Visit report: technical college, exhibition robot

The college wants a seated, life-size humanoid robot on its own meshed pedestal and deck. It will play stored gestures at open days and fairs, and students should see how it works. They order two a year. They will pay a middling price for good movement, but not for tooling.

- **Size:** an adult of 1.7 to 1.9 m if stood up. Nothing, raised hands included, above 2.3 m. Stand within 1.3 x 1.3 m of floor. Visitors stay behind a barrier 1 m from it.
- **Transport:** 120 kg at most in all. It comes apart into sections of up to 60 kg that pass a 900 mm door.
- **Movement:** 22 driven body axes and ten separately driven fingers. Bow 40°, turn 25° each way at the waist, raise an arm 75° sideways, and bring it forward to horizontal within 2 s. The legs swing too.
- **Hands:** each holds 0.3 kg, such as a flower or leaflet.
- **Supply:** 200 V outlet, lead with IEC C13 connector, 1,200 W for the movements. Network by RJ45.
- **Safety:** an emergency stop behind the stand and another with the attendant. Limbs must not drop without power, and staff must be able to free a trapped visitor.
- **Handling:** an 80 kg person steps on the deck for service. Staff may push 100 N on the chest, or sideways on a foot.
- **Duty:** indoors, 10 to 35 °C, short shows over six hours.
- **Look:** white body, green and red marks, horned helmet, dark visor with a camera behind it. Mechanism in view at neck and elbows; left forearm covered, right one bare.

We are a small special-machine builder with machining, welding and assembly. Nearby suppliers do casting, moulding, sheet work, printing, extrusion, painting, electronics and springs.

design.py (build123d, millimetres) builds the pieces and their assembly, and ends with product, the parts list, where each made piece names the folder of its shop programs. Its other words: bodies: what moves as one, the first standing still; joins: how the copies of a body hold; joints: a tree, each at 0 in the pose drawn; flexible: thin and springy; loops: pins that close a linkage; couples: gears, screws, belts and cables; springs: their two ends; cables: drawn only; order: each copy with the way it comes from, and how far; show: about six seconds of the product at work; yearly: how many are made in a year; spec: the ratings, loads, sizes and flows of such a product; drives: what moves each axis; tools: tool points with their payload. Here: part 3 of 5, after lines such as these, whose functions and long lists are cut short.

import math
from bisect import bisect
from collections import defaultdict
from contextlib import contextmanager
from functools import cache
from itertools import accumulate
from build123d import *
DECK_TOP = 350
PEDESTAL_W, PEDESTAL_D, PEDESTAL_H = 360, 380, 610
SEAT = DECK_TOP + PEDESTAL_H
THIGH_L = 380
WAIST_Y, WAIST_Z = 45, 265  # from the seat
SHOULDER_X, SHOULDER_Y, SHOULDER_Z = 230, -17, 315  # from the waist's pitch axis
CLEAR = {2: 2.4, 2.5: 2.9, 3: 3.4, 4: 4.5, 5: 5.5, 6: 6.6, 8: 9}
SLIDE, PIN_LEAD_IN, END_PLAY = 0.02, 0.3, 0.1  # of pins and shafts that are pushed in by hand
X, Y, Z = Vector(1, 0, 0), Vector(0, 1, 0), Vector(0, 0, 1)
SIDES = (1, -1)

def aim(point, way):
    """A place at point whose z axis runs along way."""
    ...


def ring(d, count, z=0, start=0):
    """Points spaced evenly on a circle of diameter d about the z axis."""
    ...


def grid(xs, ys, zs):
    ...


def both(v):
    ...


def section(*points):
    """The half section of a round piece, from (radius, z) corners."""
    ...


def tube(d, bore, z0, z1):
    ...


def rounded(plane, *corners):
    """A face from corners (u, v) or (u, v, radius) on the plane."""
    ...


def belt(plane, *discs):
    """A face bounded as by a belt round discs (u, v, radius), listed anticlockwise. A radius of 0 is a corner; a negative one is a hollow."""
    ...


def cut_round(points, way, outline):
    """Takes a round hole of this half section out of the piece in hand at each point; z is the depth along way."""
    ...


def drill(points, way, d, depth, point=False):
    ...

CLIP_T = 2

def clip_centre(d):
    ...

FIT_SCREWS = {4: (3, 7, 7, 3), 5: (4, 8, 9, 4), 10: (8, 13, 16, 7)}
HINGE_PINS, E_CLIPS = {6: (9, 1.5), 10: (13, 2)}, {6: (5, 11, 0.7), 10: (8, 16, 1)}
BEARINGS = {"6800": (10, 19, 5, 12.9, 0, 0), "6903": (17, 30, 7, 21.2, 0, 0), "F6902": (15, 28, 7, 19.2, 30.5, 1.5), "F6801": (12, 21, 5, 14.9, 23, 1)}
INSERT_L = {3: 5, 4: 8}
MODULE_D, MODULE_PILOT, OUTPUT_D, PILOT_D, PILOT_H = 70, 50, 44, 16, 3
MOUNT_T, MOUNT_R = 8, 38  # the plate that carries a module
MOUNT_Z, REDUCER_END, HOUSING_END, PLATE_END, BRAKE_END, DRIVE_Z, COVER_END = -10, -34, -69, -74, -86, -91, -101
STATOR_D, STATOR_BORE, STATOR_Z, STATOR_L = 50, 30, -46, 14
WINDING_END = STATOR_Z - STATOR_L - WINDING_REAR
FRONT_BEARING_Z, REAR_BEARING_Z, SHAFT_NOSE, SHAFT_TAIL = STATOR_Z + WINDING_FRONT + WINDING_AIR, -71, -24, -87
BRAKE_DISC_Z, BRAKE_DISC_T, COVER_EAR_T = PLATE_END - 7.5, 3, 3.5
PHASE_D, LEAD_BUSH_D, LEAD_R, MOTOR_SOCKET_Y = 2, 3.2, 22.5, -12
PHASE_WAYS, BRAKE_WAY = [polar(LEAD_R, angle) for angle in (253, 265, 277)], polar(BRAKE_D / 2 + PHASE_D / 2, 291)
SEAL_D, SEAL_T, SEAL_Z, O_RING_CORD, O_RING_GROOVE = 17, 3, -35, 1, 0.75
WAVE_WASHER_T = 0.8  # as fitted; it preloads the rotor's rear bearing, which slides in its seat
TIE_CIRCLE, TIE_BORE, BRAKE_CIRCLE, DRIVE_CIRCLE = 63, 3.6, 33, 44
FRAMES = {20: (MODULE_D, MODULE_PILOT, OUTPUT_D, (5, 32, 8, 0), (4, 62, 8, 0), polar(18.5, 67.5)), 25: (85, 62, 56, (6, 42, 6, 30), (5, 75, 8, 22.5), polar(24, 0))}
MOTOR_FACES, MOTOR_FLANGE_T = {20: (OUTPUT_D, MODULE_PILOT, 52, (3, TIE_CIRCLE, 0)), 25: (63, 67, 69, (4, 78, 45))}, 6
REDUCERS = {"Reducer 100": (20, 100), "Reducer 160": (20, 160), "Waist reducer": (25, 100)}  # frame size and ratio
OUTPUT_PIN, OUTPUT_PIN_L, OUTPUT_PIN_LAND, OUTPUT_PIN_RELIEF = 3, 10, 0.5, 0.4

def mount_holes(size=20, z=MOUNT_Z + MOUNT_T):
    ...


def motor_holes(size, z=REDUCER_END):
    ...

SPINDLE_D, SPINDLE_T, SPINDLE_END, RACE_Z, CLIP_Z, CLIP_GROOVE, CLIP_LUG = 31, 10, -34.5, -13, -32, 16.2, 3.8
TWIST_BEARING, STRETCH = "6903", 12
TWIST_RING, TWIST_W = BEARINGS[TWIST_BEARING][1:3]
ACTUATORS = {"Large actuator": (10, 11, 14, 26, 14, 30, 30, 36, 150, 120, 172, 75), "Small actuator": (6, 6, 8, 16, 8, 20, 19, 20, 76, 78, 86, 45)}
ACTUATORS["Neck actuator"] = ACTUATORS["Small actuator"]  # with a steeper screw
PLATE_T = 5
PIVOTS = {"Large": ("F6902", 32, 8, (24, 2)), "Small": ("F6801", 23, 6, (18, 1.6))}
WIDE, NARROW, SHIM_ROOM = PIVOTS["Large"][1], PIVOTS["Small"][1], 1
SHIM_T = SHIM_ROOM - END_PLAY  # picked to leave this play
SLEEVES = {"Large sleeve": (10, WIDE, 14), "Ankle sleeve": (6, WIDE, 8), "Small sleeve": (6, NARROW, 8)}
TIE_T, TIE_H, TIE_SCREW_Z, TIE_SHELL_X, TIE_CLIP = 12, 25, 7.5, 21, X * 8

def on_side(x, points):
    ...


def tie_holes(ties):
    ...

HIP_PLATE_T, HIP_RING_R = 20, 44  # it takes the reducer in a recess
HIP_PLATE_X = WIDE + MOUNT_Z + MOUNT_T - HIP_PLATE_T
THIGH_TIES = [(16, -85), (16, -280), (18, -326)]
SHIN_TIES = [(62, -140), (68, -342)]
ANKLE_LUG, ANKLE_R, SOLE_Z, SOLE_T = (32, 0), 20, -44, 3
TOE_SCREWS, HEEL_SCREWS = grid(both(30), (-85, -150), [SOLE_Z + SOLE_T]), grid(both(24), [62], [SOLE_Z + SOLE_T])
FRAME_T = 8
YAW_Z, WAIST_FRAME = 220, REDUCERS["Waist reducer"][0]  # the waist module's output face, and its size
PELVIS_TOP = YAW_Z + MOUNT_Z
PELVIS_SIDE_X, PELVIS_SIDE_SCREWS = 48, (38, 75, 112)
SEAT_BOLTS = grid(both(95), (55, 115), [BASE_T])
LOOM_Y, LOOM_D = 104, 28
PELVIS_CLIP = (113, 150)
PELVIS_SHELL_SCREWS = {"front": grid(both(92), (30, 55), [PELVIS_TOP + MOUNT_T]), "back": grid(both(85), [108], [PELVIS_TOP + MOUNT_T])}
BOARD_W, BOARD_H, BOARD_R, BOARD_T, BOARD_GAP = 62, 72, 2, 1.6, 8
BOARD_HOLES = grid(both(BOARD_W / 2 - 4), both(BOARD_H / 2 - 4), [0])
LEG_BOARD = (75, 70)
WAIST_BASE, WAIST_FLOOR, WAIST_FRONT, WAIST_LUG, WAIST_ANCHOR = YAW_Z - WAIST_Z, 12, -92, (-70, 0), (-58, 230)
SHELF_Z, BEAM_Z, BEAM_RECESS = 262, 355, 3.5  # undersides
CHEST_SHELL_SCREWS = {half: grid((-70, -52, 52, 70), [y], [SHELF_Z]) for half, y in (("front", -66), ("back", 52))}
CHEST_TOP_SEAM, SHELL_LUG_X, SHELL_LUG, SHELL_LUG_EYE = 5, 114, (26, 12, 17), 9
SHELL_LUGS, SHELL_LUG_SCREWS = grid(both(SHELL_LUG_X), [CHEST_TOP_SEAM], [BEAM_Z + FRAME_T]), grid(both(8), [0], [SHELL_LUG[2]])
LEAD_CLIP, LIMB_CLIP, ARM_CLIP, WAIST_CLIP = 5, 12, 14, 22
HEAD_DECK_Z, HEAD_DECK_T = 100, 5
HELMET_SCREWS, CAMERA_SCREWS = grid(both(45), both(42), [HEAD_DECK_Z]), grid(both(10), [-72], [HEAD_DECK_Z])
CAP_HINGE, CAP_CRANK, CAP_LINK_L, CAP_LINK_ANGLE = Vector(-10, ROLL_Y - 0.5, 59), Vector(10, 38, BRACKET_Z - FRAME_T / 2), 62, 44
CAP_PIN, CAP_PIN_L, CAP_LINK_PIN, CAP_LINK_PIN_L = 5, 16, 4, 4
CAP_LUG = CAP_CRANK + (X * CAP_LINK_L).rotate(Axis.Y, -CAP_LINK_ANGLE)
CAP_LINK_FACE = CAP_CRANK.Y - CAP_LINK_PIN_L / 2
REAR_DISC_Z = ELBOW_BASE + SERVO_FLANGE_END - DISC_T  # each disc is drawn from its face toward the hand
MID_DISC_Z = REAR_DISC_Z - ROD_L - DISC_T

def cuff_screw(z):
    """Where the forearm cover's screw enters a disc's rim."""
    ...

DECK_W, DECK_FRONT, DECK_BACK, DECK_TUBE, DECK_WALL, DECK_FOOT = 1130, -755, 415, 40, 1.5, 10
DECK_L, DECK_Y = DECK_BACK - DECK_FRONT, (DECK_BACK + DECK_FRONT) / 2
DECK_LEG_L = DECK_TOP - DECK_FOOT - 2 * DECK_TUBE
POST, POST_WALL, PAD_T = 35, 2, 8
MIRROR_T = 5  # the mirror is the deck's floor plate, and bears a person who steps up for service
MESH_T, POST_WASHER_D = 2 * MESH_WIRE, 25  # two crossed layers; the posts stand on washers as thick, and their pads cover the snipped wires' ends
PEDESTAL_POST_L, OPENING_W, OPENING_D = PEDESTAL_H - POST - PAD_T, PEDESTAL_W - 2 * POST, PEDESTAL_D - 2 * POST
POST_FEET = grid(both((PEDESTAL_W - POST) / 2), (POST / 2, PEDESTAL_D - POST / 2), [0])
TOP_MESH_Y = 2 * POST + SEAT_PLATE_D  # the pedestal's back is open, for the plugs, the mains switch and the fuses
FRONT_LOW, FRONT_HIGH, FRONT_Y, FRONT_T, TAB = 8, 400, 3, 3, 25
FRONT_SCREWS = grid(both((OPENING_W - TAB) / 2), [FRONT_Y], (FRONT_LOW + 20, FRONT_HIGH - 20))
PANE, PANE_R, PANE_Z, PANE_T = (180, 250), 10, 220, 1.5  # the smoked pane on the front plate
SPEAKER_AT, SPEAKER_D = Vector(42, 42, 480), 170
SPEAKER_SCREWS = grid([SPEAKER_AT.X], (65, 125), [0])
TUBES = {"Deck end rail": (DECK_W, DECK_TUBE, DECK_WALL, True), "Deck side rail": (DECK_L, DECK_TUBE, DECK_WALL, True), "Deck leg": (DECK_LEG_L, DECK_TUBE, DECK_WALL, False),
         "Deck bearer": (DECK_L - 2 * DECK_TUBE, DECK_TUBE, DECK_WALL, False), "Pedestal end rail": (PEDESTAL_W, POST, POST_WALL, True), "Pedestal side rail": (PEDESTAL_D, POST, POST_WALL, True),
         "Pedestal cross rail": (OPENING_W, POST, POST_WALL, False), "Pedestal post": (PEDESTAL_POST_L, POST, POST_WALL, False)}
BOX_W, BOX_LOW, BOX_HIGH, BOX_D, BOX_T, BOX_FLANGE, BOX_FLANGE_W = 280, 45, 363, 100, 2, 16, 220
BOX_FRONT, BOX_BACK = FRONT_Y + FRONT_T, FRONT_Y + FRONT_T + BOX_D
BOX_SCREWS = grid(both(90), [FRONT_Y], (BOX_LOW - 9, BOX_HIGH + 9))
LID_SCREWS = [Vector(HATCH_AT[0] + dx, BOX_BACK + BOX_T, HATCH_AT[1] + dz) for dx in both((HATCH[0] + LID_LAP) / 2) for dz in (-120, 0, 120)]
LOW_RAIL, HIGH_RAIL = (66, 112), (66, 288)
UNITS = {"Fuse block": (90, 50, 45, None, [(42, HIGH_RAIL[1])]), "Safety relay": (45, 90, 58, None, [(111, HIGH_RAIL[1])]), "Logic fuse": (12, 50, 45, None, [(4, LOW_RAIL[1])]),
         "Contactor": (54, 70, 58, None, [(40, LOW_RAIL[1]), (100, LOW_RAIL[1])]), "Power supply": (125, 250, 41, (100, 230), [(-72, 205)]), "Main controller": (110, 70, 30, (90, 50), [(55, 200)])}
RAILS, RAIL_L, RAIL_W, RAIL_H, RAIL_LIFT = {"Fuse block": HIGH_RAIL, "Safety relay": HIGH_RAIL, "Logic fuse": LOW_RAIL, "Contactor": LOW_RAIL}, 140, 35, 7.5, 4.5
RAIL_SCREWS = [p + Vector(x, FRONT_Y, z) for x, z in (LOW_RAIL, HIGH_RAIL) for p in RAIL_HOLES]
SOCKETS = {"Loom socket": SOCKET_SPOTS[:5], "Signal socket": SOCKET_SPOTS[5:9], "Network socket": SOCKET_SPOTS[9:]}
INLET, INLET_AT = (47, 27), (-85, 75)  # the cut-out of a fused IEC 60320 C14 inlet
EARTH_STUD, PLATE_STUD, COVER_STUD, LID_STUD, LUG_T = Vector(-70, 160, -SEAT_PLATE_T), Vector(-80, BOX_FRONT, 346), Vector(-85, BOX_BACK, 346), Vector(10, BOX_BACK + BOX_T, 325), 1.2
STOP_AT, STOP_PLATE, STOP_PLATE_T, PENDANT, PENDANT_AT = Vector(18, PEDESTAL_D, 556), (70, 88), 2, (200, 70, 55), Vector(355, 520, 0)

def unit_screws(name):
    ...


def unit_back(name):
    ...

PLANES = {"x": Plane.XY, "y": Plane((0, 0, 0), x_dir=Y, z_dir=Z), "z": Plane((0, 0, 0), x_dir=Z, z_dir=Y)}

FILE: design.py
def oval(x, y0, y1, z0, z1, n_up, n_down, mid):
    """The outline across X at x: y0 to y1 wide at height mid, z0 to z1 high. n: 2 is an ellipse, 6 nearly square."""
    y, half, edges = (y0 + y1) / 2, (y1 - y0) / 2, []
    turns = [k * math.pi / 200 for k in range(201)]
    for high, power in ((z1 - mid, n_up), (z0 - mid, n_down)):
        fine = [Vector(x, y + half * math.copysign(abs(math.cos(t)) ** (2 / power), math.cos(t)), mid + high * round(math.sin(t), 9) ** (2 / power)) for t in turns]
        run = [0, *accumulate((b - a).length for a, b in zip(fine, fine[1:]))]
        spots = [(bisect(run, s := run[-1] * k / 12) - 1, s) for k in range(1, 12)]
        points = [fine[0], *(fine[i] + (fine[i + 1] - fine[i]) * ((s - run[i]) / (run[i + 1] - run[i])) for i, s in spots), fine[-1]]
        ways = [Vector(0, 0, way * high).normalized() * (run[-1] / 12) for way in (1, -1)]
        edges.append(Edge.make_spline(points, ways, parameters=list(range(13)), scale=False))
    return Wire(edges)


def even(rows, count):
    """Rows at even steps, on curves that pass through the given ones and never overshoot them."""
    steps = [math.hypot(b[0] - a[0], max(abs(v - u) for u, v in zip(a[1:5], b[1:5]))) for a, b in zip(rows, rows[1:])]
    rates = [[(v - u) / h for u, v in zip(a, b)] for a, b, h in zip(rows, rows[1:], steps)]
    slopes = [rates[0], *([2 * p * q / (p + q) if p * q > 0 else 0 for p, q in zip(a, b)] for a, b in zip(rates, rates[1:])), rates[-1]]
    out = []
    for i in range(count):
        s, k = i * sum(steps) / (count - 1), 0
        while k < len(steps) - 1 and s > steps[k]:
            s, k = s - steps[k], k + 1
        t, h = s / steps[k], steps[k]
        out.append([(1 + 2 * t) * (1 - t) ** 2 * a + t * (1 - t) ** 2 * h * p + t * t * (3 - 2 * t) * b + t * t * (t - 1) * h * q
                    for a, b, p, q in zip(rows[k], rows[k + 1], slopes[k], slopes[k + 1])])
    return out


def hollow(rows, wall, shut):
    """The rows of the room inside a wall; it runs past an end that isn't shut."""
    inner = []
    for k, row in enumerate(rows):
        a, b = rows[max(k - 1, 0)], rows[min(k + 1, len(rows) - 1)]
        slopes = [(b[i] - a[i]) / (b[0] - a[0]) * (1 if i % 2 == 0 else -1) for i in range(1, 5)]
        lean = math.atan(sum(slopes) / 4)  # the whole row moves along the mean normal, and each side makes up the rest
        thick = [wall * (math.hypot(1, s) - s * math.sin(lean)) for s in slopes]
        inner.append([row[0] + wall * math.sin(lean), row[1] + thick[0], row[2] - thick[1], row[3] + thick[2], row[4] - thick[3], *row[5:]])
    for k, way in ((0, 1), (-1, -1)):
        inner[k][0] = rows[k][0] + way * (wall if shut[k] else -1)
    return inner


@cache
def skin(body, wall=0.0):
    """A solid through rows (x, y0, y1, z0, z1, n above, n below, mid), smooth between its creases. With wall: the room inside it."""
    rows, at, shut, count = BODIES[body]
    ends = [0, *[k for k, row in enumerate(rows) if row[0] in CREASES.get(body, ())], len(rows) - 1]
    runs = [even(rows[a:b + 1], round(count * (b - a) / (len(rows) - 1))) for a, b in zip(ends, ends[1:])]
    if wall:
        runs = [hollow(run, wall, shut) for run in runs]
        for before, after, k in zip(runs, runs[1:], ends[1:]):
            before[-1] = after[0] = [rows[k][0], *[(a + b) / 2 for a, b in zip(before[-1][1:], after[0][1:])]]
    first, *others = [Solid.make_loft([PLANES[at] * oval(*row) for row in run]) for run in runs]
    solid = first.fuse(*others).solid() if others else first
    return solid.split(FACETS[body].offset(-wall), Keep.BOTTOM).solid() if body in FACETS else solid


def centred(rows):
    """Rows of a body that is the same on both sides: (along, half width, low, high, n above, n below, mid); the last three may be left off."""
    return tuple((r[0], -r[1], r[1], r[2], r[3], *(r[4:6] or (2.4, 2.4)), r[6] if len(r) > 6 else (r[2] + r[3]) / 2) for r in rows)


# Helmet, from the neck's pitch axis: height, half width, front, back
HELMET = centred([(-27, 95, -131, 78, 2.3, 2.3, -22), (10, 110, -142, 104, 2.3, 2.3, -16), (50, 118, -144, 119, 2.2, 2.2, -12), (100, 120, -144, 124, 2.2, 2.2, -10), (150, 111, -130, 111, 2.1, 2.1, -10),
                  (190, 85, -100, 80, 2, 2, -10), (215, 48, -59, 42, 2, 2, -8), (225, 10, -17, 3, 2, 2, -7)])
# Chest, from the waist's pitch axis: across, front, back, bottom, top
CHEST_HALF = [(0, -153, 122, 95, 385), (50, -150, 121, 96, 385), (66, -160, 123, 93, 391), (105, -166, 120, 98, 395), (145, -152, 113, 116, 395), (178, -116, 100, 152, 392), (191, -70, 80, 212, 384)]
CHEST = [(side * x, y0, y1, z0, z1, 2.7, 2.3, max(250, (z0 + z1) / 2)) for side, half in ((-1, CHEST_HALF[:0:-1]), (1, CHEST_HALF)) for x, y0, y1, z0, z1 in half]
# Pelvis, from the seat
PELVIS = centred([(14, 70, -46, 145, 2.4, 2, 70), (45, 106, -74, 150, 2.4, 1.9, 76), (110, 154, -87, 152, 2.4, 1.75, 78), (180, 180, -85, 152, 2.4, 1.7, 78), (220, 169, -78, 148, 2.4, 1.7, 74), (276, 142, -58, 134, 2.4, 1.7, 66)])
# Thigh, from the hip axis
THIGH = centred([(-350, 55, -78, 42, 3, 3, -18), (-244, 62, -81, 45, 2.7, 2.7, -18), (-164, 67, -88, 45, 2.5, 2.5, -20), (-112, 72, -90, 50, 2.5, 2.5, -17), (-88, 84, -90, 62, 2.5, 2.5, -12),
                 (-60, 93, -89, 78, 2.6, 2.6, -5), (-24, 96, -86, 86, 2.7, 2.7, 0),
                 (10, 92, -79, 75, 2.7, 2.7, -1), (40, 76, -62, 56, 2.7, 2.7, -2), (60, 46, -32, 28, 2.7, 2.7, -2), (66, 14, -11, 7, 2.5, 2.5, -2)])
# Shin, from the knee axis
SHIN = centred([(-414, 47, 40, 138, 3, 3), (-350, 50, 27, 136, 2.7, 2.7), (-270, 65, 11, 141), (-190, 89, -9, 157), (-115, 101, -24, 167), (-60, 87, -32, 141), (-8, 54, -33, 88, 2.8, 2.8)])
# Shoe, from the ankle axis: along, half width, top, fullness
SHOE = centred([(y, w, -96 - top, top, n, n) for y, w, top, n in [(-250, 14, -36, 2.2), (-242, 34, -25, 2.6), (-220, 53, -16, 3), (-180, 65, -5, 3), (-110, 71, 13, 3.1), (-50, 68, 26, 3.3), (20, 63, 14, 4.5), (58, 56, 10, 4), (78, 40, 2, 3.5), (86, 16, -18, 3)]])
# Shoulder cap, from the shoulder's centre: height, inner, outer, front, back
HOOD = [(-70, -60, 78, -72, 74, 4, 4, -2), (-10, -60, 73, -71, 74, 4, 4, -2), (40, -60, 61, -66, 70, 4, 4, 0), (66, -56, 51, -59, 59, 4, 4, 0), (79, -42, 34, -44, 44, 3.5, 3.5, 0), (83, -18, 10, -17, 17, 3, 3, 0)]
HOOD_TILT = 17
# Forearm cover, from the elbow axis
CUFF = centred([(-288, 47, -42, 42, 2.6, 2.6), (-250, 51, -49, 49, 2.6, 2.6), (-200, 55, -57, 57, 2.8, 2.8), (-120, 56, -60, 60, 3, 3), (-75, 53, -57, 57, 3, 3), (-54, 47, -50, 50, 2.8, 2.8)])
# Rows, their axis, which ends are shut, and the number of sections
BODIES = {"helmet": (HELMET, "z", (False, True), 16), "chest": (CHEST, "x", (False, False), 35), "pelvis": (PELVIS, "z", (False, False), 16), "thigh": (THIGH, "z", (False, True), 24),
          "shin": (SHIN, "z", (False, False), 16), "shoe": (SHOE, "y", (True, True), 16), "hood": (HOOD, "z", (False, True), 16), "cuff": (CUFF, "z", (False, False), 16)}
CREASES = {"chest": both(CHEST_HALF[1][0])}  # beside the breastbone
FACETS = {"shoe": Plane((0, -50, 17), x_dir=X, z_dir=Z.rotate(Axis.X, 10.5))}  # the flat instep


# ---------------------------------------------------------------- shells and their lenses
WALL, SEAM, BOSS_D, BOSS_FLOOR, BOSS_SUNK, FAR = 3, 0.3, 12, 6, 0.7, 260
# A lens drops into a rebate with LENS_GAP all round, and is glued onto its ledge
LENS_SUNK, LENS_T, LENS_GAP, BOND, LENS_LEDGE = 0.3, 1.6, 0.3, 0.1, 2.5
REBATE = LENS_SUNK + LENS_T + BOND
HIP_LENS = (4, -26)


def facing(point, way, behind=30):
    """A plane inside a shell, behind this point of its surface."""
    way = Vector(way).normalized()
    return Plane(Vector(point) - way * behind, x_dir=(X - way * way.X if way.X < 0.9 else Y), z_dir=way)


def wedge(half, base, tip, r=2.5):
    """The corners of a triangle that is the same on both sides."""
    return [(-half, base, r), (half, base, r), (0, tip, r)]


# Windows: the body, the plane they are cut from, and their corners or diameter. A pair is drawn on the left.
WINDOWS = {
    "Visor": ("helmet", Plane.YZ.offset(-FAR / 2), [(-72, 118, 3), (-160, 118), (-160, 40), (-82, 40, 3)]),  # smoked and polished: it passes a third of the light to the camera
    "Chin plate": ("helmet", Plane.XZ, [(-50, 16, 2), (50, 16, 2), (47, -30), (-47, -30)]),
    "Brow lens": ("helmet", facing((0, -118, 166), (0, -0.68, 0.73), 45), wedge(50, 43, -3, 4)),
    "Cheek lens": ("helmet", Plane.YZ.offset(40), [(-56, -30), (-25, -30), (2, 32, 70), (55, 56, 3), (70, 116, 2), (-12, 92, 90)]),
    "Collar lens": ("chest", facing((125, -135, 341), (0.3, -0.78, 0.55)), 70),
    "Breast lens": ("chest", facing((122, -160, 261), (0.3, -0.95, 0)), 48),
    "Heart lens": ("chest", Plane.XZ, wedge(35, 249, 215)),
    "Bar lens": ("chest", Plane.XZ, [(-35, 189, 2), (35, 189, 2), (35, 197, 2), (-35, 197, 2)]),
    "Belt lens": ("pelvis", Plane.XZ, wedge(41, 196, 106)),
    "Flank lens": ("pelvis", Plane.YZ.offset(60), [(-42, 205, 1), (21, 216, 3), (24, 233, 6), (11, 246, 3)]),
    "Hip lens": ("thigh", Plane((40, *HIP_LENS), x_dir=Y, z_dir=X), 84),
    "Knee lens": ("shin", Plane.XZ.offset(-40), [(13, -47, 2), (59, -47, 2), (40, -92, 120), (13, -126, 1.5)]),
    "Shin lens": ("shin", Plane.XZ.offset(-60), wedge(17, -394, -275, 1.5)),
    "Toe lens": ("shoe", Plane.XY.offset(-40), wedge(20, -190, -224, 1.5)),
    "Cap lens": ("hood", Plane.YZ.offset(30), [(-46, -15, 2), (18, -15, 2), (24, 68, 2), (-42, 68, 2)]),
    "Cuff lens": ("cuff", Plane.XZ, [(-28, -92, 2), (-16, -92, 2), (-21, -158, 0.8)]),
}


def block(xs, ys, zs):
    return Solid.make_box(*(abs(b - a) for a, b in (xs, ys, zs)), Plane((min(xs), min(ys), min(zs))))


def column(point, way, d=BOSS_D):
    return aim(point, way) * Solid.make_cylinder(d / 2, FAR)


def pair(shape):
    return [shape, shape.mirror(Plane.YZ)]


@cache
def wall_of(body, outer=0.0, inner=WALL):
    return skin(body, outer).cut(skin(body, inner))


def stand_inside(body, *solids):
    """Bosses and ledges, which end in the wall."""
    add([part for solid in solids for part in (solid & skin(body, BOSS_SUNK)).solids()])


def inset(face, gap):
    return Face(face.outer_wire().offset_2d(-gap)) if gap else face


def opening(name, gap=0.0):
    _, plane, outline = WINDOWS[name]
    face = rounded(plane, *outline) if isinstance(outline, list) else Face(Wire.make_circle(outline / 2, plane))
    return Solid.extrude(inset(face, gap), plane.z_dir * FAR)

def rebate(name):
    """What a window takes out of its shell: down to the ledge, and through inside it."""
    return [*opening(name).cut(skin(WINDOWS[name][0], REBATE)).solids(), opening(name, LENS_LEDGE)]


def cut_windows(*names, pairs=()):
    cuts = [rebate(name) for name in names] + [[shape for cut in rebate(name) for shape in pair(cut)] for name in pairs]
    for shape in sum(cuts, []):
        add(shape, mode=Mode.SUBTRACT)


def cut_vents(spots, length, width, angle=90):
    """Slots through a shell's front, at (x, z)."""
    with BuildSketch(Plane.XZ) as slots:
        with Locations(*spots):
            SlotOverall(length, width, rotation=angle)
    extrude(slots.sketch, FAR, mode=Mode.SUBTRACT)


def cut_across(*corners):
    """Takes away all that lies within these corners (y, z), from side to side."""
    extrude(rounded(Plane.YZ, *corners), FAR, both=True, mode=Mode.SUBTRACT)


def keep_half(half, *seam):
    """seam: the corners (y, z) of the parting line, from the top down."""
    far, shift = (FAR, 0) if half == "front" else (-FAR, SEAM)
    cut_across((far, seam[0][1]), *[(y + shift, *rest) for y, *rest in seam], (far, seam[-1][1]))


def insert_holes(points, way, d):
    drill(points, way, d + 1, INSERT_L[d] + 2)


@cache
def make_lens(name, side=1):
    body = WINDOWS[name][0]
    with BuildPart() as lens:
        add(wall_of(body, LENS_SUNK, LENS_SUNK + LENS_T))
        add(opening(name, LENS_GAP), mode=Mode.INTERSECT)
        if body == "helmet":
            split(bisect_by=Plane.XY.offset(HELMET[0][0]))
        if side < 0:
            mirror(about=Plane.YZ, mode=Mode.REPLACE)
    return lens.part


def tie_spots(spots, half):
    """Where a limb's shell bears on its ties."""
    return [Vector(x, y + (TIE_T if half == "back" else -TIE_T) / 2, z) for y, z in spots[:2] for x in both(TIE_SHELL_X)]


def tie_bosses(body, spots, half):
    """Screws pass through the back shell and the ties, into inserts in the front shell."""
    points, way = tie_spots(spots, half), Y if half == "back" else -Y
    stand_inside(body, *[column(p, way) for p in points])
    if half == "back":
        cut_round(points, Y, [(CLEAR[4] / 2, 0), (CLEAR[4] / 2, BOSS_FLOOR), (4, BOSS_FLOOR), (4, FAR)])
    else:
        insert_holes(points, -Y, 4)


@cache
def make_thigh_shell(half):
    y, z = HIP_LENS
    with BuildPart() as shell:
        add(wall_of("thigh"))
        keep_half(half, (y + 6, 80), (y + 6, z + 62), (y + 50, z + 26, 30), (y + 50, z - 26, 30), (y + 10, z - 60, 30), (y + 10, -THIGH_L))
        drill([(-FAR / 2, -8, -385)], X, 168, FAR)  # round the knee
        split(bisect_by=Plane.XY.offset(-334))
        extrude(rounded(Plane.YZ.offset(HIP_PLATE_X - 21), (-18, 25), (-54, 90), (110, 90), (110, 2), (25, 2)), HIP_PLATE_T + 24, mode=Mode.SUBTRACT)  # the hip plate and the loom
        if half == "front":
            cut_windows(pairs=["Hip lens"])
        tie_bosses("thigh", THIGH_TIES, half)
    return shell.part


@cache
def make_shin_shell(half):
    with BuildPart() as shell:
        add(wall_of("shin"))
        keep_half(half, (66, 0), (142, -100, 90), (112, -330, 300), (108, -430))
        cut_across((-50, -21), (2, -29, 90), (70, -6), (70, 10), (-50, 10))
        extrude(rounded(Plane.XZ.offset(-45), (-66, 0), (-44, -35, 25), (44, -35, 25), (66, 0)), -FAR, mode=Mode.SUBTRACT)  # room for the thigh
        if half == "front":
            cut_windows("Shin lens", pairs=["Knee lens"])
        tie_bosses("shin", SHIN_TIES, half)
    return shell.part


SHOE_RIM, SHOE_GAP, SHOE_MOUTH = SOLE_Z + 2, (-38, -25), (51, -62, 68)


@cache
def make_shoe_shell(half):
    x, front, back = SHOE_MOUTH
    spots = [p + Z * PLATE_T for p in (TOE_SCREWS if half == "front" else HEEL_SCREWS)]
    with BuildPart() as shell:
        add(wall_of("shoe"))
        split(bisect_by=Plane.XY.offset(SHOE_RIM))
        split(bisect_by=Plane.XZ.offset(-SHOE_GAP[half == "back"]), keep=Keep.TOP if half == "front" else Keep.BOTTOM)
        extrude(rounded(Plane.XY.offset(-10), (-x, front, 8), (x, front, 8), (x, back, 30), (-x, back, 30)), FAR, mode=Mode.SUBTRACT)
        if half == "front":
            cut_windows("Toe lens")
            stand_inside("shoe", *[column(p, Z) for p in spots])
        else:
            stand_inside("shoe", *[block((p.X - 6, p.X + 6), (p.Y - 6, FAR), (p.Z, p.Z + 12)) for p in spots])
        insert_holes(spots, Z, 4)
    return shell.part


# Where the halves part, and the screws across that seam: the face (x) on which they lap, y and z
PELVIS_SEAM, PELVIS_LAPS = 88, [(142, 68, 254), (163, 75, 204)]
CHEST_SEAM, CHEST_LAPS = 58, [(158, 46, 168), (134, 26, 138)]
LAP, LAP_FLOOR = 6, 5


def laps(body, seam, spots, half):
    """Tongues of the back half lie behind pads in the front half."""
    for s in SIDES:
        for x, y, z in spots:
            zs, at = (z - LAP, z + LAP), [(s * x, y, z)]
            if half == "front":
                stand_inside(body, block((s * x, s * FAR), (y - LAP, seam), zs))
                cut_round(at, X * s, [(CLEAR[3] / 2, 0), (CLEAR[3] / 2, LAP_FLOOR), (3.2, LAP_FLOOR), (3.2, 60)])
            else:
                stand_inside(body, block((s * (x - 8), s * FAR), (seam + SEAM, seam + 8), zs))
                add(block((s * (x - 8), s * x), (y - LAP, seam + 1), zs))
                insert_holes(at, -X * s, 3)


@cache
def make_pelvis_shell(half):
    spots = [p - Z * MOUNT_T for p in PELVIS_SHELL_SCREWS[half]]
    ys = [p.Y for p in spots]
    with BuildPart() as shell:
        add(wall_of("pelvis"))
        keep_half(half, (PELVIS_SEAM, 300), (PELVIS_SEAM, 0))
        cut_across((-120, 215), (-45, 219, 120), (34, 270, 60), (FAR, 270), (FAR, 300), (-120, 300))
        add(pair(Solid.extrude(rounded(Plane.XZ.offset(-FAR), (47, 0), (52, 96, 150), (112, 169, 80), (200, 180), (200, 0)), -Y * 2 * FAR)), mode=Mode.SUBTRACT)  # the legs' arches
        if half == "front":
            cut_windows("Belt lens", pairs=["Flank lens"])
        stand_inside("pelvis", *pair(block((spots[0].X - 7, FAR), (min(ys) - 7, max(ys) + 7), (PELVIS_TOP - 11, PELVIS_TOP))))  # ledges
        insert_holes(spots, -Z, 4)
        laps("pelvis", PELVIS_SEAM, PELVIS_LAPS, half)
    return shell.part


CHEST_HEM, CHEST_VENTS, LEDGE_T = 122, [(x, 341) for x in (-30, -10, 10, 30)], 6
# Each ledge is a channel: a rib under either edge, shallow at the screws and deep at the wall
RIB_T, RIB_TIP, RIB_DEPTH, LUG_BOSS = 3, 12, {"front": 70, "back": 22}, (20, 14)
POD_FACE, POD_WAY, POD_D, POD_BORE, POD_SEAT = Vector(139, -124, 121), Vector(0.36, -0.52, -0.77), 76, 62, 9
POD_L, POD_FLARE, POD_SEAM = 58, 6, 30


def pod_place(side):
    face, way = [Vector(side * v.X, v.Y, v.Z) for v in (POD_FACE, POD_WAY)]
    return Location(Plane(face, x_dir=Z.cross(way), z_dir=way))


def lug_spots(half):
    """Where the chest's shell bears on its lugs."""
    return [p + (0, (SHELL_LUG[1] if half == "back" else -SHELL_LUG[1]) / 2, SHELL_LUG_EYE) for p in SHELL_LUGS]


@cache
def make_chest_shell(half):
    spots, r, bore, way = CHEST_SHELL_SCREWS[half], POD_D / 2, POD_BORE / 2, -1 if half == "front" else 1
    edge, wall, sides, under = spots[0].Y - 8 * way, FAR * way, (spots[2].X - 7, spots[3].X + 7), SHELF_Z - LEDGE_T
    root = CHEST_HALF[2][1 if half == "front" else 2]
    rib = [(edge, SHELF_Z), (edge, SHELF_Z - RIB_TIP), (root, SHELF_Z - RIB_DEPTH[half]), (wall, SHELF_Z - RIB_DEPTH[half]), (wall, SHELF_Z)]
    with BuildPart() as shell:
        add(wall_of("chest"))
        keep_half(half, (CHEST_TOP_SEAM, 420), (CHEST_TOP_SEAM, 240), (CHEST_SEAM, 240), (CHEST_SEAM, 60))
        split(bisect_by=Plane.XY.offset(CHEST_HEM))
        extrude(rounded(Plane.XY.offset(345), (-52, -90, 20), (52, -90, 20), (52, 84, 40), (-52, 84, 40)), FAR, mode=Mode.SUBTRACT)  # the neck
        add(pair(Solid.extrude(belt(Plane.YZ.offset(150), (SHOULDER_Y, SHOULDER_Z, 62), (8, 280, 79)), X * FAR)), mode=Mode.SUBTRACT)  # the arms
        if half == "front":
            extrude(rounded(Plane.XZ.offset(60), (-70, CHEST_HEM - 5), (-37, 168, 8), (37, 168, 8), (70, CHEST_HEM - 5)), FAR, mode=Mode.SUBTRACT)
            cut_vents(CHEST_VENTS, 34, 3)
            cut_windows("Heart lens", "Bar lens", pairs=["Collar lens", "Breast lens"])
            waist = r + POD_FLARE * (POD_SEAM - 3) / (POD_L - 3)
            seam = [(waist - 0.1, 0.6 - POD_SEAM), (waist - 0.6, -POD_SEAM), (waist + 0.1, -0.6 - POD_SEAM)]
            pod = Solid.revolve(section((0, 0), (r - 3, 0), (r - 1, -1), (r, -3), *seam, (r + POD_FLARE, -POD_L), (0, -POD_L)), 360, Axis.Z)
            room = Solid.revolve(section((0, 1), (bore, 1), (bore, -POD_SEAT), (bore - 3, -POD_SEAT), (bore - 3, -POD_SEAT - 2), (r - 2, -POD_SEAT - 2), (r + 3, -59), (0, -59)), 360, Axis.Z)
            add([pod_place(s) * pod for s in SIDES])
            add([pod_place(s) * room for s in SIDES], mode=Mode.SUBTRACT)
        ribs = [Solid.extrude(rounded(Plane.YZ.offset(x), *rib), X * RIB_T) for x in (sides[0], sides[1] - RIB_T)]
        stand_inside("chest", *pair(block(sides, (edge, wall), (under, SHELF_Z)).fuse(*ribs)))  # ledges
        drill(spots, -Z, CLEAR[4], LEDGE_T)
        (w, deep), eyes = LUG_BOSS, lug_spots(half)
        stand_inside("chest", *[block((p.X - w / 2, p.X + w / 2), (p.Y, p.Y + way * deep), (p.Z - BOSS_D / 2 - 1, 2 * FAR)) for p in eyes])
        if half == "front":
            insert_holes(eyes, -Y, 4)
        else:
            stand_inside("chest", *[column(p + Y * deep / 2, Y) for p in eyes])
            cut_round(eyes, Y, [(CLEAR[4] / 2, 0), (CLEAR[4] / 2, BOSS_FLOOR), (4, BOSS_FLOOR), (4, FAR)])
        laps("chest", CHEST_SEAM, CHEST_LAPS, half)
    return shell.part


@cache
def make_pod_grille():
    with BuildPart() as grille:
        revolve(tube(POD_BORE - 0.4, 0, -POD_SEAT, WALL + 1 - POD_SEAT), Axis.Z)
        with BuildSketch(Plane.XY.offset(-POD_SEAT)):
            for y, length in ((-13, 44), (0, 52), (13, 44)):
                with Locations((0, y)):
                    SlotOverall(length, 3)
        extrude(amount=POD_SEAT, mode=Mode.SUBTRACT)
    return grille.part


HORN_ROOT, HORN_TIP, HORN_DISH, BROW_VENTS = Vector(86, 40, 152), Vector(129, 58, 175), 2, [(s * x, 140) for s in SIDES for x in (11, 24, 37)]


@cache
def make_helmet():
    spots, length = [p + Z * HEAD_DECK_T for p in HELMET_SCREWS], (HORN_TIP - HORN_ROOT).length
    horn = aim(HORN_ROOT, HORN_TIP - HORN_ROOT) * Solid.revolve(section((0, 0), (12.5, 0), (10.5, length - 2), (8.5, length), (7, length), (5, length - HORN_DISH), (0, length - HORN_DISH)), 360, Axis.Z)
    with BuildPart() as helmet:
        add(wall_of("helmet"))
        add(pair(horn))
        cut_across((3, -30), (32, 26, 80), (130, 62), (130, -30))
        cut_windows("Visor", "Chin plate", "Brow lens", pairs=["Cheek lens"])
        cut_vents(BROW_VENTS, 20, 4.5)
        stand_inside("helmet", *[column(p, Z) for p in spots])
        insert_holes(spots, Z, 4)
    return helmet.part


@cache
def make_shoulder_cap(side):
    """Drawn in the hood's frame, which is tilted against the arm."""
    tilt = Rot(-HOOD_TILT, 0, 0)
    with BuildPart() as cap:
        add(wall_of("hood"))
        extrude(rounded(Plane.XZ, (-24, 100), (27, -62), (27, -80), (-80, -80), (-80, 100)), FAR, both=True, mode=Mode.SUBTRACT)
        cut_across((-90, -54), (30, -46, 60), (75, -60), (75, -90), (-90, -90))
        cut_windows("Cap lens")
        cut_vents([(13 + 4 * k, 41 - 12 * k) for k in range(3)], 20, 4, 15)
        x, y, z = CAP_HINGE
        u, v, w = CAP_LUG
        near, far = y + PLATE_T / 2 + 0.2, y + PLATE_T / 2 + CAP_PIN_L - 0.2
        lugs = [block((x - 5.5, x + 9), (near, far), (z - 5.5, FAR)), block((u - 5.5, FAR), (CAP_LINK_FACE - 9, CAP_LINK_FACE), (w - 6, w + 6))]
        stand_inside("hood", *[tilt * lug for lug in lugs])
        holes = [column((x, near - 1, z), Y, CAP_PIN + 0.2), column((x, far, z), Y, FIT_SCREWS[CAP_PIN][2] + 0.6),
                 aim((u, CAP_LINK_FACE - 10, w), Y) * Solid.make_cylinder(FIT_SCREWS[CAP_LINK_PIN][0] / 2 + 0.5, 11), column((u, CAP_LINK_FACE, w), Y, FIT_SCREWS[CAP_LINK_PIN][2] + 0.6)]
        add([tilt * hole for hole in holes], mode=Mode.SUBTRACT)  # the screws go in through the back
        if side < 0:
            mirror(about=Plane.YZ, mode=Mode.REPLACE)
    return cap.part


CUFF_SCREWS = [cuff_screw(z) for z in (REAR_DISC_Z, MID_DISC_Z)]
CUFF_RIMS = (-44, -30)  # it reaches further round on the thumb's side
# A flat-topped ridge runs down the back into the tongue over the wrist; the scoop in it has flared sides and a pointed lens
RIDGE_Y, RIDGE_TOP, RIDGE_FOOT = -2.5, (59, 20), (30, 32)
RIDGE_LINE = [(RIDGE_FOOT[0], CUFF[0][0]), (48.5, CUFF[0][0]), (58, -205, 500), (58.5, -105, 150), (45, -58), (RIDGE_FOOT[0], -58)]
SCOOP_FLOOR, SCOOP_MOUTH, SCOOP_Z, SCOOP_LENS = (44, 9.5), (60, 16), (-232, -78), (8, -226, -168)


def along_ridge(low, high):
    """A bar down the back of the cover, between two heights (x, half width)."""
    return Solid.extrude(rounded(Plane.XY, *[(x, RIDGE_Y + s * half) for s, (x, half) in ((-1, low), (-1, high), (1, high), (1, low))]), -Z * 2 * FAR)


def across_cover(corners):
    return Solid.extrude(rounded(Plane.XZ.offset(-FAR / 2), *corners), -Y * FAR)


def scoop_window(gap, depth):
    return Solid.extrude(inset(rounded(Plane((SCOOP_FLOOR[0], RIDGE_Y, 0), x_dir=Y, z_dir=X), *wedge(*SCOOP_LENS, 1)), gap), -X * depth)


@cache
def make_forearm_cover():
    (floor, _), (z0, z1), half = SCOOP_FLOOR, SCOOP_Z, SCOOP_MOUTH[1] + 2
    with BuildPart() as cover:
        add(skin("cuff"))
        add(along_ridge(RIDGE_FOOT, RIDGE_TOP) & across_cover(RIDGE_LINE))
        add(skin("cuff", WALL), mode=Mode.SUBTRACT)
        for rim, reach in zip(CUFF_RIMS, both(FAR)):
            extrude(rounded(Plane.XZ, (-20, -40), (rim, -84, 25), (rim, -212, 25), (14, -256, 25), (38, -258, 4), (42, -300), (-80, -300), (-80, -40)), reach, mode=Mode.SUBTRACT)
        stand_inside("cuff", block((floor - WALL, FAR), (RIDGE_Y - half, RIDGE_Y + half), (z0 - WALL, z1 + WALL)), *[column(p, Y, 10) for p in CUFF_SCREWS],
                     *[column(Vector(0, -p.Y - 0.2, p.Z), -Y, 6) for p in CUFF_SCREWS[:1]])
        add(along_ridge(SCOOP_FLOOR, SCOOP_MOUTH) & across_cover([(floor, z0 + 2), (floor, SCOOP_LENS[2] + 5), (59, z1), (70, z1), (70, z0 - 6)]), mode=Mode.SUBTRACT)
        for cut in (scoop_window(0, LENS_T + BOND), scoop_window(LENS_LEDGE, WALL), *[at * shape for at in (Pos(), Rot(0, 0, 180)) for shape in rebate("Cuff lens")]):
            add(cut, mode=Mode.SUBTRACT)
        cut_round(CUFF_SCREWS, Y, [(CLEAR[3] / 2, 0), (CLEAR[3] / 2, BOSS_FLOOR), (3.2, BOSS_FLOOR), (3.2, 60)])
    return cover.part


@cache
def make_scoop_lens():
    with BuildPart() as lens:
        add(scoop_window(LENS_GAP, LENS_T))
    return lens.part


# ---------------------------------------------------------------- putting it together
places, bodies, joins, joints, loops, couples, springs, drives, tools, cables = defaultdict(list), defaultdict(list), [], [], [], [], [], [], [], []
steps = [[]]  # the order of assembly, and the groups that are being built aside
SCREW_NAMES = {"ISO4762": "Cap screw", "ISO7380": "Button screw", "ISO10642": "Countersunk screw"}
CAP, BUTTON, SUNK = SCREW_NAMES


def listed(vector):
    return [round(v, 9) for v in vector]


class Link:
    """A body, seen from a frame of its own."""

    def __init__(self, body, frame):
        self.body, self.frame = body, frame

    def at(self, place):
        return Link(self.body, self.frame * place)

    def point(self, p):
        return (self.frame * Pos(p)).position

    def way(self, v):
        return self.point(v) - self.frame.position

    def copy(self, piece, place=Pos()):
        places[piece].append(self.frame * place)
        bodies[self.body].append(name := f"{piece}-{len(places[piece])}")
        return name

    def step(self, copies, way, travel):
        steps[-1].append({"put": copies, "from": listed(self.way(way).normalized()), "travel": travel} if steps[-1] else {"put": copies})

    def put(self, piece, place=Pos(), way=Z, travel=80, **held):
        """Puts a copy in, coming from the side way. held: the kind of join, and what it is joined to."""
        name = self.copy(piece, place)
        self.step([name], way, travel)
        for kind, others in held.items():
            joins.extend([name, other, kind] for other in ([others] if isinstance(others, str) else others))
        return name

    def screws(self, standard, d, length, points, way, travel=6):
        """Screws whose heads bear at the points, driven along way."""
        self.step([self.copy(f"{SCREW_NAMES[standard]} M{d}x{length}", aim(p, -way)) for p in points], -way, length + travel)

    def pin(self, d, length, middle, way, into, travel=2):
        """A dowel pressed in from the side way."""
        return self.put(f"Dowel {d}x{length}", aim(Vector(middle) - way * length / 2, way), way, length + travel, press=into)

    def hinge(self, name, at, axis, angle=0, span=None):
        """The next link, turned to its pose; span is the range from the same zero as angle."""
        joints.append({"name": name, "type": "hinge", "on": self.body, "moves": name, "at": listed(self.point(at)), "axis": listed(self.way(axis))})
        if span:
            joints[-1]["range"] = [round(end - angle, 2) for end in span]
        return Link(name, self.frame * Pos(at) * Location((0, 0, 0), tuple(axis), angle))

    def toward(self, target):
        """A strut, seen from its own hinge: x runs to the target, and z along the hinge's y."""
        return Link(self.body, Location(Plane(self.frame.position, x_dir=target - self.frame.position, z_dir=self.way(Y))))

    def slide(self, name, at, axis, span):
        joints.append({"name": name, "type": "slide", "on": self.body, "moves": name, "at": listed(self.point(at)), "axis": listed(self.way(axis)), "range": [round(end, 2) for end in span]})
        return Link(name, self.frame * Pos(at))

    @contextmanager
    def aside(self, name, way=Z, travel=150):
        """What is put in meanwhile is built on the bench, and comes in as one."""
        steps.append([])
        yield
        built = steps.pop()
        steps[-1].append({"group": name, "steps": built})
        self.step(["@" + name], way, travel)


def drive(joint, by, rated, peak, speed, brake=False):
    drives.append({"joint": joint, "by": by, "rated": rated, "peak": peak, "speed": speed, "brake": brake})


def bearing(name, outer, inner, place, way, housing=None, shaft=None):
    """Both rings of a bearing; outer and inner are the two bodies, seen from frames on the same axis."""
    rings = [outer.copy(f"Bearing {name} outer ring", place), inner.copy(f"Bearing {name} inner ring", place)]
    outer.step(rings, way, 45)
    joins.extend([ring, seat, "press"] for ring, seat in zip(rings, (housing, shaft)) if seat)
    return rings


def joint_module(fixed, out, reducer, rated, peak, speed):
    """A module goes into its plate from behind and is screwed to it; out is the link that it turns."""
    joint, (size, ratio) = out.body, REDUCERS[reducer]
    rotor, flanged = fixed.hinge(joint + " rotor", Z * 0, Z), FRAMES[size][0] > MODULE_D
    with fixed.aside(joint + " module", -Z, 16):
        housing = fixed.put("Waist motor housing" if flanged else "Motor housing")
        stator = fixed.put("Motor stator", way=-Z, glue=housing)
        _, race = bearing("6800", fixed, rotor, Pos(0, 0, FRONT_BEARING_Z), -Z, housing)
        shaft = rotor.put("Rotor shaft", way=-Z, press=race)
        magnets = rotor.put("Motor rotor", Pos(0, 0, STATOR_Z - STATOR_L + 1), -Z, glue=shaft)
        bearing("6800", fixed, rotor, Pos(0, 0, REAR_BEARING_Z), -Z, shaft=shaft)
        fixed.put("Wave washer", Pos(0, 0, REAR_BEARING_Z - WAVE_WASHER_T), -Z, 25)
        plate = fixed.put("Bearing plate", way=-Z)
        for p in PHASE_WAYS:
            fixed.put("Lead bush", Pos(p + Z * PLATE_END), -Z, 15, glue=plate)
        fixed.put("Shaft seal", Pos(0, 0, SEAL_Z), Z, 15, press=housing)
        fixed.put("Waist reducer O-ring" if flanged else "Reducer O-ring", Pos(0, 0, REDUCER_END + O_RING_GROOVE / 2), Z, 15)
        wave = rotor.put(reducer + " wave generator", travel=20, glue=shaft)  # it comes loose with its unit; the flat drives it, and retaining compound takes its end thrust
        with fixed.aside(joint + " reducer", Z, 40):  # the pin is pressed with an anvil in the empty cup, so the output's bearing takes none of the force
            unit, spot = [fixed.copy(reducer + " case"), out.copy(reducer + " output")], FRAMES[size][-1]
            fixed.step(unit, Z, 40)
            out.put("Diamond pin 3x10", Location(Plane(spot, x_dir=spot, z_dir=Z)), travel=OUTPUT_PIN_L, press=unit[1])
        if flanged:
            fixed.screws(CAP, MOTOR_FACES[size][3][0], 14, motor_holes(size, REDUCER_END - MOTOR_FLANGE_T), Z)
        fixed.screws(CAP, 3, 12 if flanged else 45, ring(TIE_CIRCLE, 4, PLATE_END), Z)
        fixed.step([fixed.copy("Brake body"), rotor.copy("Brake disc")], -Z, 30)
        fixed.screws(CAP, 3, 16, ring(BRAKE_CIRCLE, 2, BRAKE_END + 2), Z)
        rotor.put("Encoder magnet", Pos(0, 0, SHAFT_TAIL - 2.5), -Z, 20, glue=shaft)
        with fixed.aside(joint + " cover", -Z, 40):
            fixed.put("Module cover")
            fixed.put("Servo drive", way=Z, travel=30)
            fixed.step([fixed.copy("Tapping screw 2.2x6.5", Pos(p)) for p in ring(DRIVE_CIRCLE, 2, DRIVE_Z)], Z, 25)
        fixed.screws(CAP, 3, 8, ring(TIE_CIRCLE, 2, PLATE_END - COVER_EAR_T, 45), Z)
    fixed.screws(SUNK, FRAMES[size][4][0], 16, mount_holes(size), -Z)
    sense = Vector(next(j["axis"] for j in joints if j["name"] == joint)).dot(fixed.way(Z))
    couples.append({"follows": rotor.body, "drive": joint, "ratio": -round(sense) * ratio, "between": [wave, unit[1]], "unit": True})
    drive(joint, [stator, magnets], rated, peak, speed, brake=True)
    for p, start in [*((p, WINDING_END) for p in PHASE_WAYS), (BRAKE_WAY, PLATE_END - 3)]:
        cable(PHASE_D, BLACK, via(fixed, (p.X, p.Y, start, 0, 0, -1), (p.X, p.Y, DRIVE_Z + 3, 0, 0, -1), (p.X, MOTOR_SOCKET_Y - 2, DRIVE_Z - 4.1, 0, 1, 0), (p.X, MOTOR_SOCKET_Y, DRIVE_Z - 4.1, 0, 1, 0)))


def output_screws(out, thick, holes, size=20):
    out.screws(CAP, FRAMES[size][3][0], 16 if thick <= FRAME_T else 20, [p + Z * thick for p in holes], -Z)


def cartridge(joint, housing_side, spindle_side, servo, rated, peak, speed):
    """Builds a twist cartridge up to its servo, whose screws follow. Returns the servo's frame."""
    upper_arm = servo == "Arm servo"
    kind, back = "Long {}".format if upper_arm else str.capitalize, Pos(0, 0, -STRETCH * upper_arm)
    rear, shaft_end = housing_side.at(back), spindle_side.at(back)
    housing = housing_side.put(kind("cartridge housing"))
    _, race = bearing(TWIST_BEARING, housing_side, spindle_side, Pos(0, 0, RACE_Z - TWIST_W), -Z, housing)
    rear.put(kind("bearing spacer"), Pos(0, 0, CLIP_Z + TWIST_W), -Z, 30)
    spindle = spindle_side.put(kind("spindle"), travel=50, press=race)
    bearing(TWIST_BEARING, rear, shaft_end, Pos(0, 0, CLIP_Z), -Z, housing, spindle)
    shaft_end.put("Circlip 17", Pos(0, 0, CLIP_Z - 1), -Z, 12)
    unit = [rear.copy(servo + " case"), shaft_end.copy(servo + " output")]
    rear.step(unit, -Z, 30)
    drive(joint, unit, rated, peak, speed, brake=upper_arm)
    return rear


def pivot_bearings(size, block_side, plate_side, block):
    """Two bearings are pressed into a block; both frames stand on the pivot, with x along it."""
    name, half, _, _ = PIVOTS[size]
    for s in SIDES:
        bearing(name, block_side, plate_side, aim(X * s * (half - SHIM_ROOM - BEARINGS[name][2]), X * s), X * s, block)


def pivot_shaft(size, plate_side, piece=None):
    half = PIVOTS[size][1]
    plate_side.put(piece or size + " pivot shaft", Rot(0, 90, 0), -X, 90)
    for s in SIDES:
        plate_side.put(size + " shim", aim(X * s * (half - SHIM_T), X * s), X * s, 12)


def pivot(size, block_side, plate_side, block):
    pivot_bearings(size, block_side, plate_side, block)
    pivot_shaft(size, plate_side)


def pivot_screws(size, plate_side, thick=PLATE_T):
    _, half, d, (_, washer) = PIVOTS[size]
    end = half + thick + END_PLAY
    for s in SIDES:
        plate_side.put(size + " washer", aim(X * s * end, X * s), X * s, 12)
        plate_side.screws(CAP if size == "Large" else BUTTON, d, 2 * d, [X * s * (end + washer)], -X * s)


def side_plate(link, piece, half, side, shift=0):
    """A plate that lies against the face x = side * half of what it ties."""
    return link.put(piece, Pos(side * half + shift - (side < 0) * (2 * shift or PLATE_T), 0, 0), X * side, 30)


def ties(link, spots):
    for y, z in spots:
        link.put("Tie", Pos(0, y, z), -X, 90)


def tie_screws(link, spots, thick=PLATE_T):
    for s in SIDES:
        link.screws(BUTTON, 4, 12 if thick == PLATE_T else 16, on_side(s * (WIDE + thick), tie_holes(spots)), -X * s)


def actuator(joint, name, holder, anchor, pushed, lug, motor_side, way, travel):
    """A linear servo from its anchor in one link to a lug on the other; returns its case's frame, and the names of its case and rod."""
    a, b, axis = holder.point((0, *anchor)), pushed.point((0, *lug)), holder.way(X)
    frame = Location(Plane(a, x_dir=axis * motor_side, z_dir=a - b))
    shortest, stroke = ACTUATORS[name][-2:]
    length = (a - b).length
    case = Link(holder.body, frame).hinge(joint + " case", Z * 0, X)
    rod = case.slide(joint + " rod", -Z * length, -Z, (shortest - length, shortest + stroke - length))
    unit = [case.copy(name + " case"), rod.copy(name + " rod")]
    holder.step(unit, way, travel)
    loops.append({"between": [rod.body, pushed.body], "at": listed(b), "axis": listed(axis)})
    return case, unit


def hinge_pin(link, d, half, spot, out):
    """A headed pin slides through from x = half, and its clip is pushed on from the side out."""
    link.put(f"Hinge pin {d}x{2 * half:g}", aim((half, *spot), X), X, 2 * half + 5)
    link.put(f"E-clip {E_CLIPS[d][0]}", Location(Plane((-half - END_PLAY, *spot), x_dir=-out, z_dir=-X)), out, 1.5 * d)


def long_pin(link, sleeve, spot, way, thick=PLATE_T):
    """A hinge pin through both side plates, with a sleeve on each side of the eye."""
    d, half, _ = SLEEVES[sleeve]
    for s in SIDES:
        link.put(sleeve, aim((s * (half - 0.1), *spot), -X * s), way, 90)
    hinge_pin(link, d, half + thick, spot, Y)


def clip(link, d, at, out, along, screw=8):
    """A P-clip on a face that looks out. Returns the frame of its loop, with x along the cables."""
    place = Location(Plane(at, x_dir=along, z_dir=out))
    link.put(f"Cable clip {d}", place, out, 12)
    link.screws(BUTTON, 4, screw, [Vector(at) + out * CLIP_T], -out)
    return link.at(place * Pos(clip_centre(d)))


def tie_clip(link, d, spot, side):
    """A clip on the back (side 1) or the front of a tie."""
    y, z = spot
    return clip(link, d, TIE_CLIP + (0, y + side * TIE_T / 2, z), Y * side, -Z * side)


def limb_board(link):
    """A board on four spacers; the frame lies on its panel."""
    link.step([link.copy("Board spacer", Pos(p)) for p in BOARD_HOLES], Z, 12)
    link.put("Limb board", Pos(0, 0, BOARD_GAP), Z, 12)
    link.screws(BUTTON, 3, 6, [p + Z * (BOARD_GAP + BOARD_T) for p in BOARD_HOLES], -Z)
    return link.at(Pos(0, 0, BOARD_GAP + BOARD_T))


def frame_of(link, end, side, w, d, z):
    """A mitred frame of two end rails and two side rails, welded at its corners; returns front, back, left and right."""
    size = TUBES[end][1]
    lying = lambda x, y, inward: Location(Plane((x, y, z - size / 2), x_dir=inward, z_dir=inward.cross(Z)))
    front, back = [link.put(end, lying(0, s * (d - size) / 2, -Y * s), Y * s) for s in (-1, 1)]
    left, right = [link.put(side, lying(s * (w - size) / 2, 0, -X * s), X * s, weld=[front, back]) for s in SIDES]
    return front, back, left, right


def upright_mesh(link, name, middle, out, weld):
    link.put(name, Location(Plane(middle, x_dir=Z.cross(out), z_dir=out)), out, 40, weld=weld)

def build_stand(floor):
    deck = floor.at(Pos(0, DECK_Y, 0))
    low = frame_of(deck, "Deck end rail", "Deck side rail", DECK_W, DECK_L, DECK_FOOT + DECK_TUBE)
    middle, x, y = DECK_FOOT + DECK_TUBE + DECK_LEG_L / 2, (DECK_W - DECK_TUBE) / 2, (DECK_L - DECK_TUBE) / 2
    legs = {(s, t): deck.put("Deck leg", Pos(s * x, t * y, middle), weld=[low[t > 0], low[2 + (s < 0)]]) for s in SIDES for t in SIDES}
    with deck.aside("deck top"):
        top = frame_of(deck, "Deck end rail", "Deck side rail", DECK_W, DECK_L, DECK_TOP)
        level = DECK_TOP - MESH_T - MIRROR_T
        bearers = [deck.put("Deck bearer", Location(Plane((at, 0, level - DECK_TUBE / 2), x_dir=Z, z_dir=Y)), weld=top[:2])
                   for at in (*both(POST_FEET[0].X), *both(x - DECK_TUBE - 1))]  # under the posts, and under the mirror's edges
    joins.extend([leg, rail, "weld"] for (s, t), leg in legs.items() for rail in (top[t > 0], top[2 + (s < 0)]))
    upright_mesh(deck, "Deck end mesh", (0, -y - 10, middle), -Y, [top[0], low[0]])  # the back stays open: an arm reaches the pedestal's four bolts, and it lifts off for transport
    for s in SIDES:
        upright_mesh(deck, "Deck side mesh", (s * (x + 10), 0, middle), X * s, [top[2 + (s < 0)], low[2 + (s < 0)]])
    for s in SIDES:
        for t in SIDES:
            deck.put("Deck foot", Pos(s * x, t * (y - 60), 0), X * s, glue=low[2 + (s < 0)])
    deck.put("Mirror", Pos(0, 0, level), glue=bearers)
    deck.put("Deck mesh", Pos(0, 0, level + MIRROR_T))
    floor.step([floor.copy("Post washer", Pos(p + Z * (level + MIRROR_T))) for p in POST_FEET], Z, 15)
    stand, seat = floor.at(Pos(0, 0, DECK_TOP)), floor.at(Pos(0, 0, SEAT))
    with stand.aside("pedestal"):
        front, back, left, right = frame_of(stand.at(Pos(0, PEDESTAL_D / 2, 0)), "Pedestal end rail", "Pedestal side rail", PEDESTAL_W, PEDESTAL_D, PEDESTAL_H)
        cross = seat.put("Pedestal cross rail", aim((0, TOP_MESH_Y - POST / 2, -POST / 2), X), weld=[left, right])
        seat.put("Seat plate", weld=[front, cross, left, right])
        seat.put("Pedestal top mesh", Pos(0, (TOP_MESH_Y + PEDESTAL_D - POST) / 2, -6), weld=[cross, back])
        posts = [stand.put("Pedestal post", Pos(p + Z * (PAD_T + PEDESTAL_POST_L / 2)), -Z, weld=[back if p.Y > POST else front, left if p.X > 0 else right]) for p in POST_FEET]
        for p, post in zip(POST_FEET, posts):
            stand.put("Post pad", Pos(p), -Z, weld=post)
        for p in FRONT_SCREWS:
            stand.put("Plate tab", aim(p + Y * FRONT_T, Y), -Y, weld=posts[0 if p.X > 0 else 2])
        height = (PEDESTAL_H - POST + 2) / 2
        for s, pair in zip(SIDES, (posts[:2], posts[2:])):
            upright_mesh(stand, "Pedestal side mesh", (s * (PEDESTAL_W / 2 - 6), PEDESTAL_D / 2, height), X * s, pair)
        upright_mesh(stand, "Pedestal front mesh", (0, 9, (PEDESTAL_H - POST + FRONT_HIGH) / 2), -Y, posts[::2])
        stand.put("Loudspeaker", Pos(SPEAKER_AT), -Z, 620)
        seat.screws(SUNK, 5, 16, SPEAKER_SCREWS, -Z)
        plate = stand.put("Stop plate", Pos(STOP_AT), Y, weld=back)
        stand.put("Stop button", aim(STOP_AT + Y * STOP_PLATE_T, Y), Y, clamp=plate)  # by its own nut, which is not drawn
        seat.put("Earth lug", aim(EARTH_STUD, -Z), -Z, 15)
        seat.screws(CAP, 4, 8, [EARTH_STUD - Z * LUG_T], Z)
    floor.screws(CAP, 8, 20, [p + Z * (level - DECK_WALL) for p in POST_FEET], Z, DECK_TUBE)
    with stand.aside("control plate", -Y, 140):
        plate = stand.put("Front plate")
        rails = {(x, z): stand.put("DIN rail", Pos(x, BOX_FRONT, z), Y) for x, z in (LOW_RAIL, HIGH_RAIL)}
        stand.screws(SUNK, 4, 8, RAIL_SCREWS + [PLATE_STUD - Y * FRONT_T], Y)
        stand.put("Earth lug", aim(PLATE_STUD, Y), Y, 15)
        stand.step([stand.copy("Nut M4", aim(p, Y)) for p in [PLATE_STUD + Y * LUG_T, *[p + Y * (FRONT_T + 1) for p in RAIL_SCREWS]]], Y, 15)
        for name, (*_, middles) in UNITS.items():
            for x, z in middles:
                if name in RAILS:
                    stand.put(name, Pos(x, unit_back(name), z), Y, snap=rails[RAILS[name]])
                else:
                    stand.put(name, Pos(x, unit_back(name), z), Y)
                    stand.screws(SUNK, 4, 8, unit_screws(name), Y)
        with stand.aside("control cover", Y, 80):
            cover = stand.put("Control cover")
            for name, spots in SOCKETS.items():
                for x, z in spots:
                    stand.put(name, aim((x, BOX_BACK, z), Y), Y, 40, clamp=cover)  # by its own nut, which is not drawn
            stand.put("Mains inlet", Pos(INLET_AT[0], BOX_BACK, INLET_AT[1]) * Rot(-90, 0, 0), Y, 40, clamp=cover)
            for p in LID_SCREWS:
                stand.put("Clinch nut M4", aim(p - Y * 2 * BOX_T, -Y), -Y, 10, press=cover)
            for p, way in ((COVER_STUD - Y * BOX_T, -Y), (COVER_STUD, Y)):
                stand.put("Earth lug", aim(p, way), way, 15)
            stand.screws(CAP, 4, 10, [COVER_STUD - Y * (BOX_T + LUG_T)], Y)
            stand.put("Nut M4", aim(COVER_STUD + Y * LUG_T, Y), Y, 15)
        stand.screws(SUNK, 4, 10, BOX_SCREWS, Y)
        stand.step([stand.copy("Nut M4", aim(p + Y * (FRONT_T + BOX_T), Y)) for p in BOX_SCREWS], Y, 15)
        with stand.aside("control lid", Y, 20):
            stand.put("Control lid")
            stand.put("Earth lug", aim(LID_STUD - Y * BOX_T, -Y), -Y, 15)
            stand.screws(CAP, 4, 8, [LID_STUD - Y * (BOX_T + LUG_T)], Y)
            stand.put("Nut M4", aim(LID_STUD, Y), Y, 15)
        stand.screws(BUTTON, 4, 8, LID_SCREWS, -Y)
    stand.screws(BUTTON, 5, 10, FRONT_SCREWS, Y)
    stand.put("Front pane", Pos(0, FRONT_Y, PANE_Z), -Y, 20, glue=plate)  # with a tape that peels off again
    floor.put("Stop pendant", Pos(PENDANT_AT))
    return seat


def build_pelvis(seat):
    turntable = seat.hinge("waist yaw", (0, WAIST_Y, WAIST_Z), Z, 0, (-30, 30))
    boards = []
    with seat.aside("pelvis"):
        seat.put("Pelvis base")
        for s in SIDES:
            with seat.aside(f"pelvis side {s}"):
                seat.put("Pelvis side", Pos(s * PELVIS_SIDE_X, 0, 0))
                boards.append(limb_board(seat.at(Location(Plane((s * (PELVIS_SIDE_X - FRAME_T / 2), *LEG_BOARD), x_dir=-Y * s, z_dir=-X * s)))))
                if s < 0:
                    hold = clip(seat, WAIST_CLIP, (FRAME_T / 2 - PELVIS_SIDE_X, *PELVIS_CLIP), X, Z)
        seat.screws(SUNK, 4, 20, grid(both(PELVIS_SIDE_X), PELVIS_SIDE_SCREWS, [0]), Z)
        with seat.aside("pelvis top"):
            seat.put("Loom grommet", Pos(0, LOOM_Y, PELVIS_TOP), travel=15, snap=seat.put("Pelvis top"))
            joint_module(seat.at(Pos(0, WAIST_Y, YAW_Z)), turntable.at(Pos(0, 0, WAIST_BASE)), "Waist reducer", 28, 57, 30)
        seat.screws(SUNK, 4, 16, grid(both(PELVIS_SIDE_X), PELVIS_SIDE_SCREWS, [PELVIS_TOP + MOUNT_T]), -Z)
    seat.screws(CAP, 8, 20, SEAT_BOLTS, -Z)
    return turntable, boards, hold
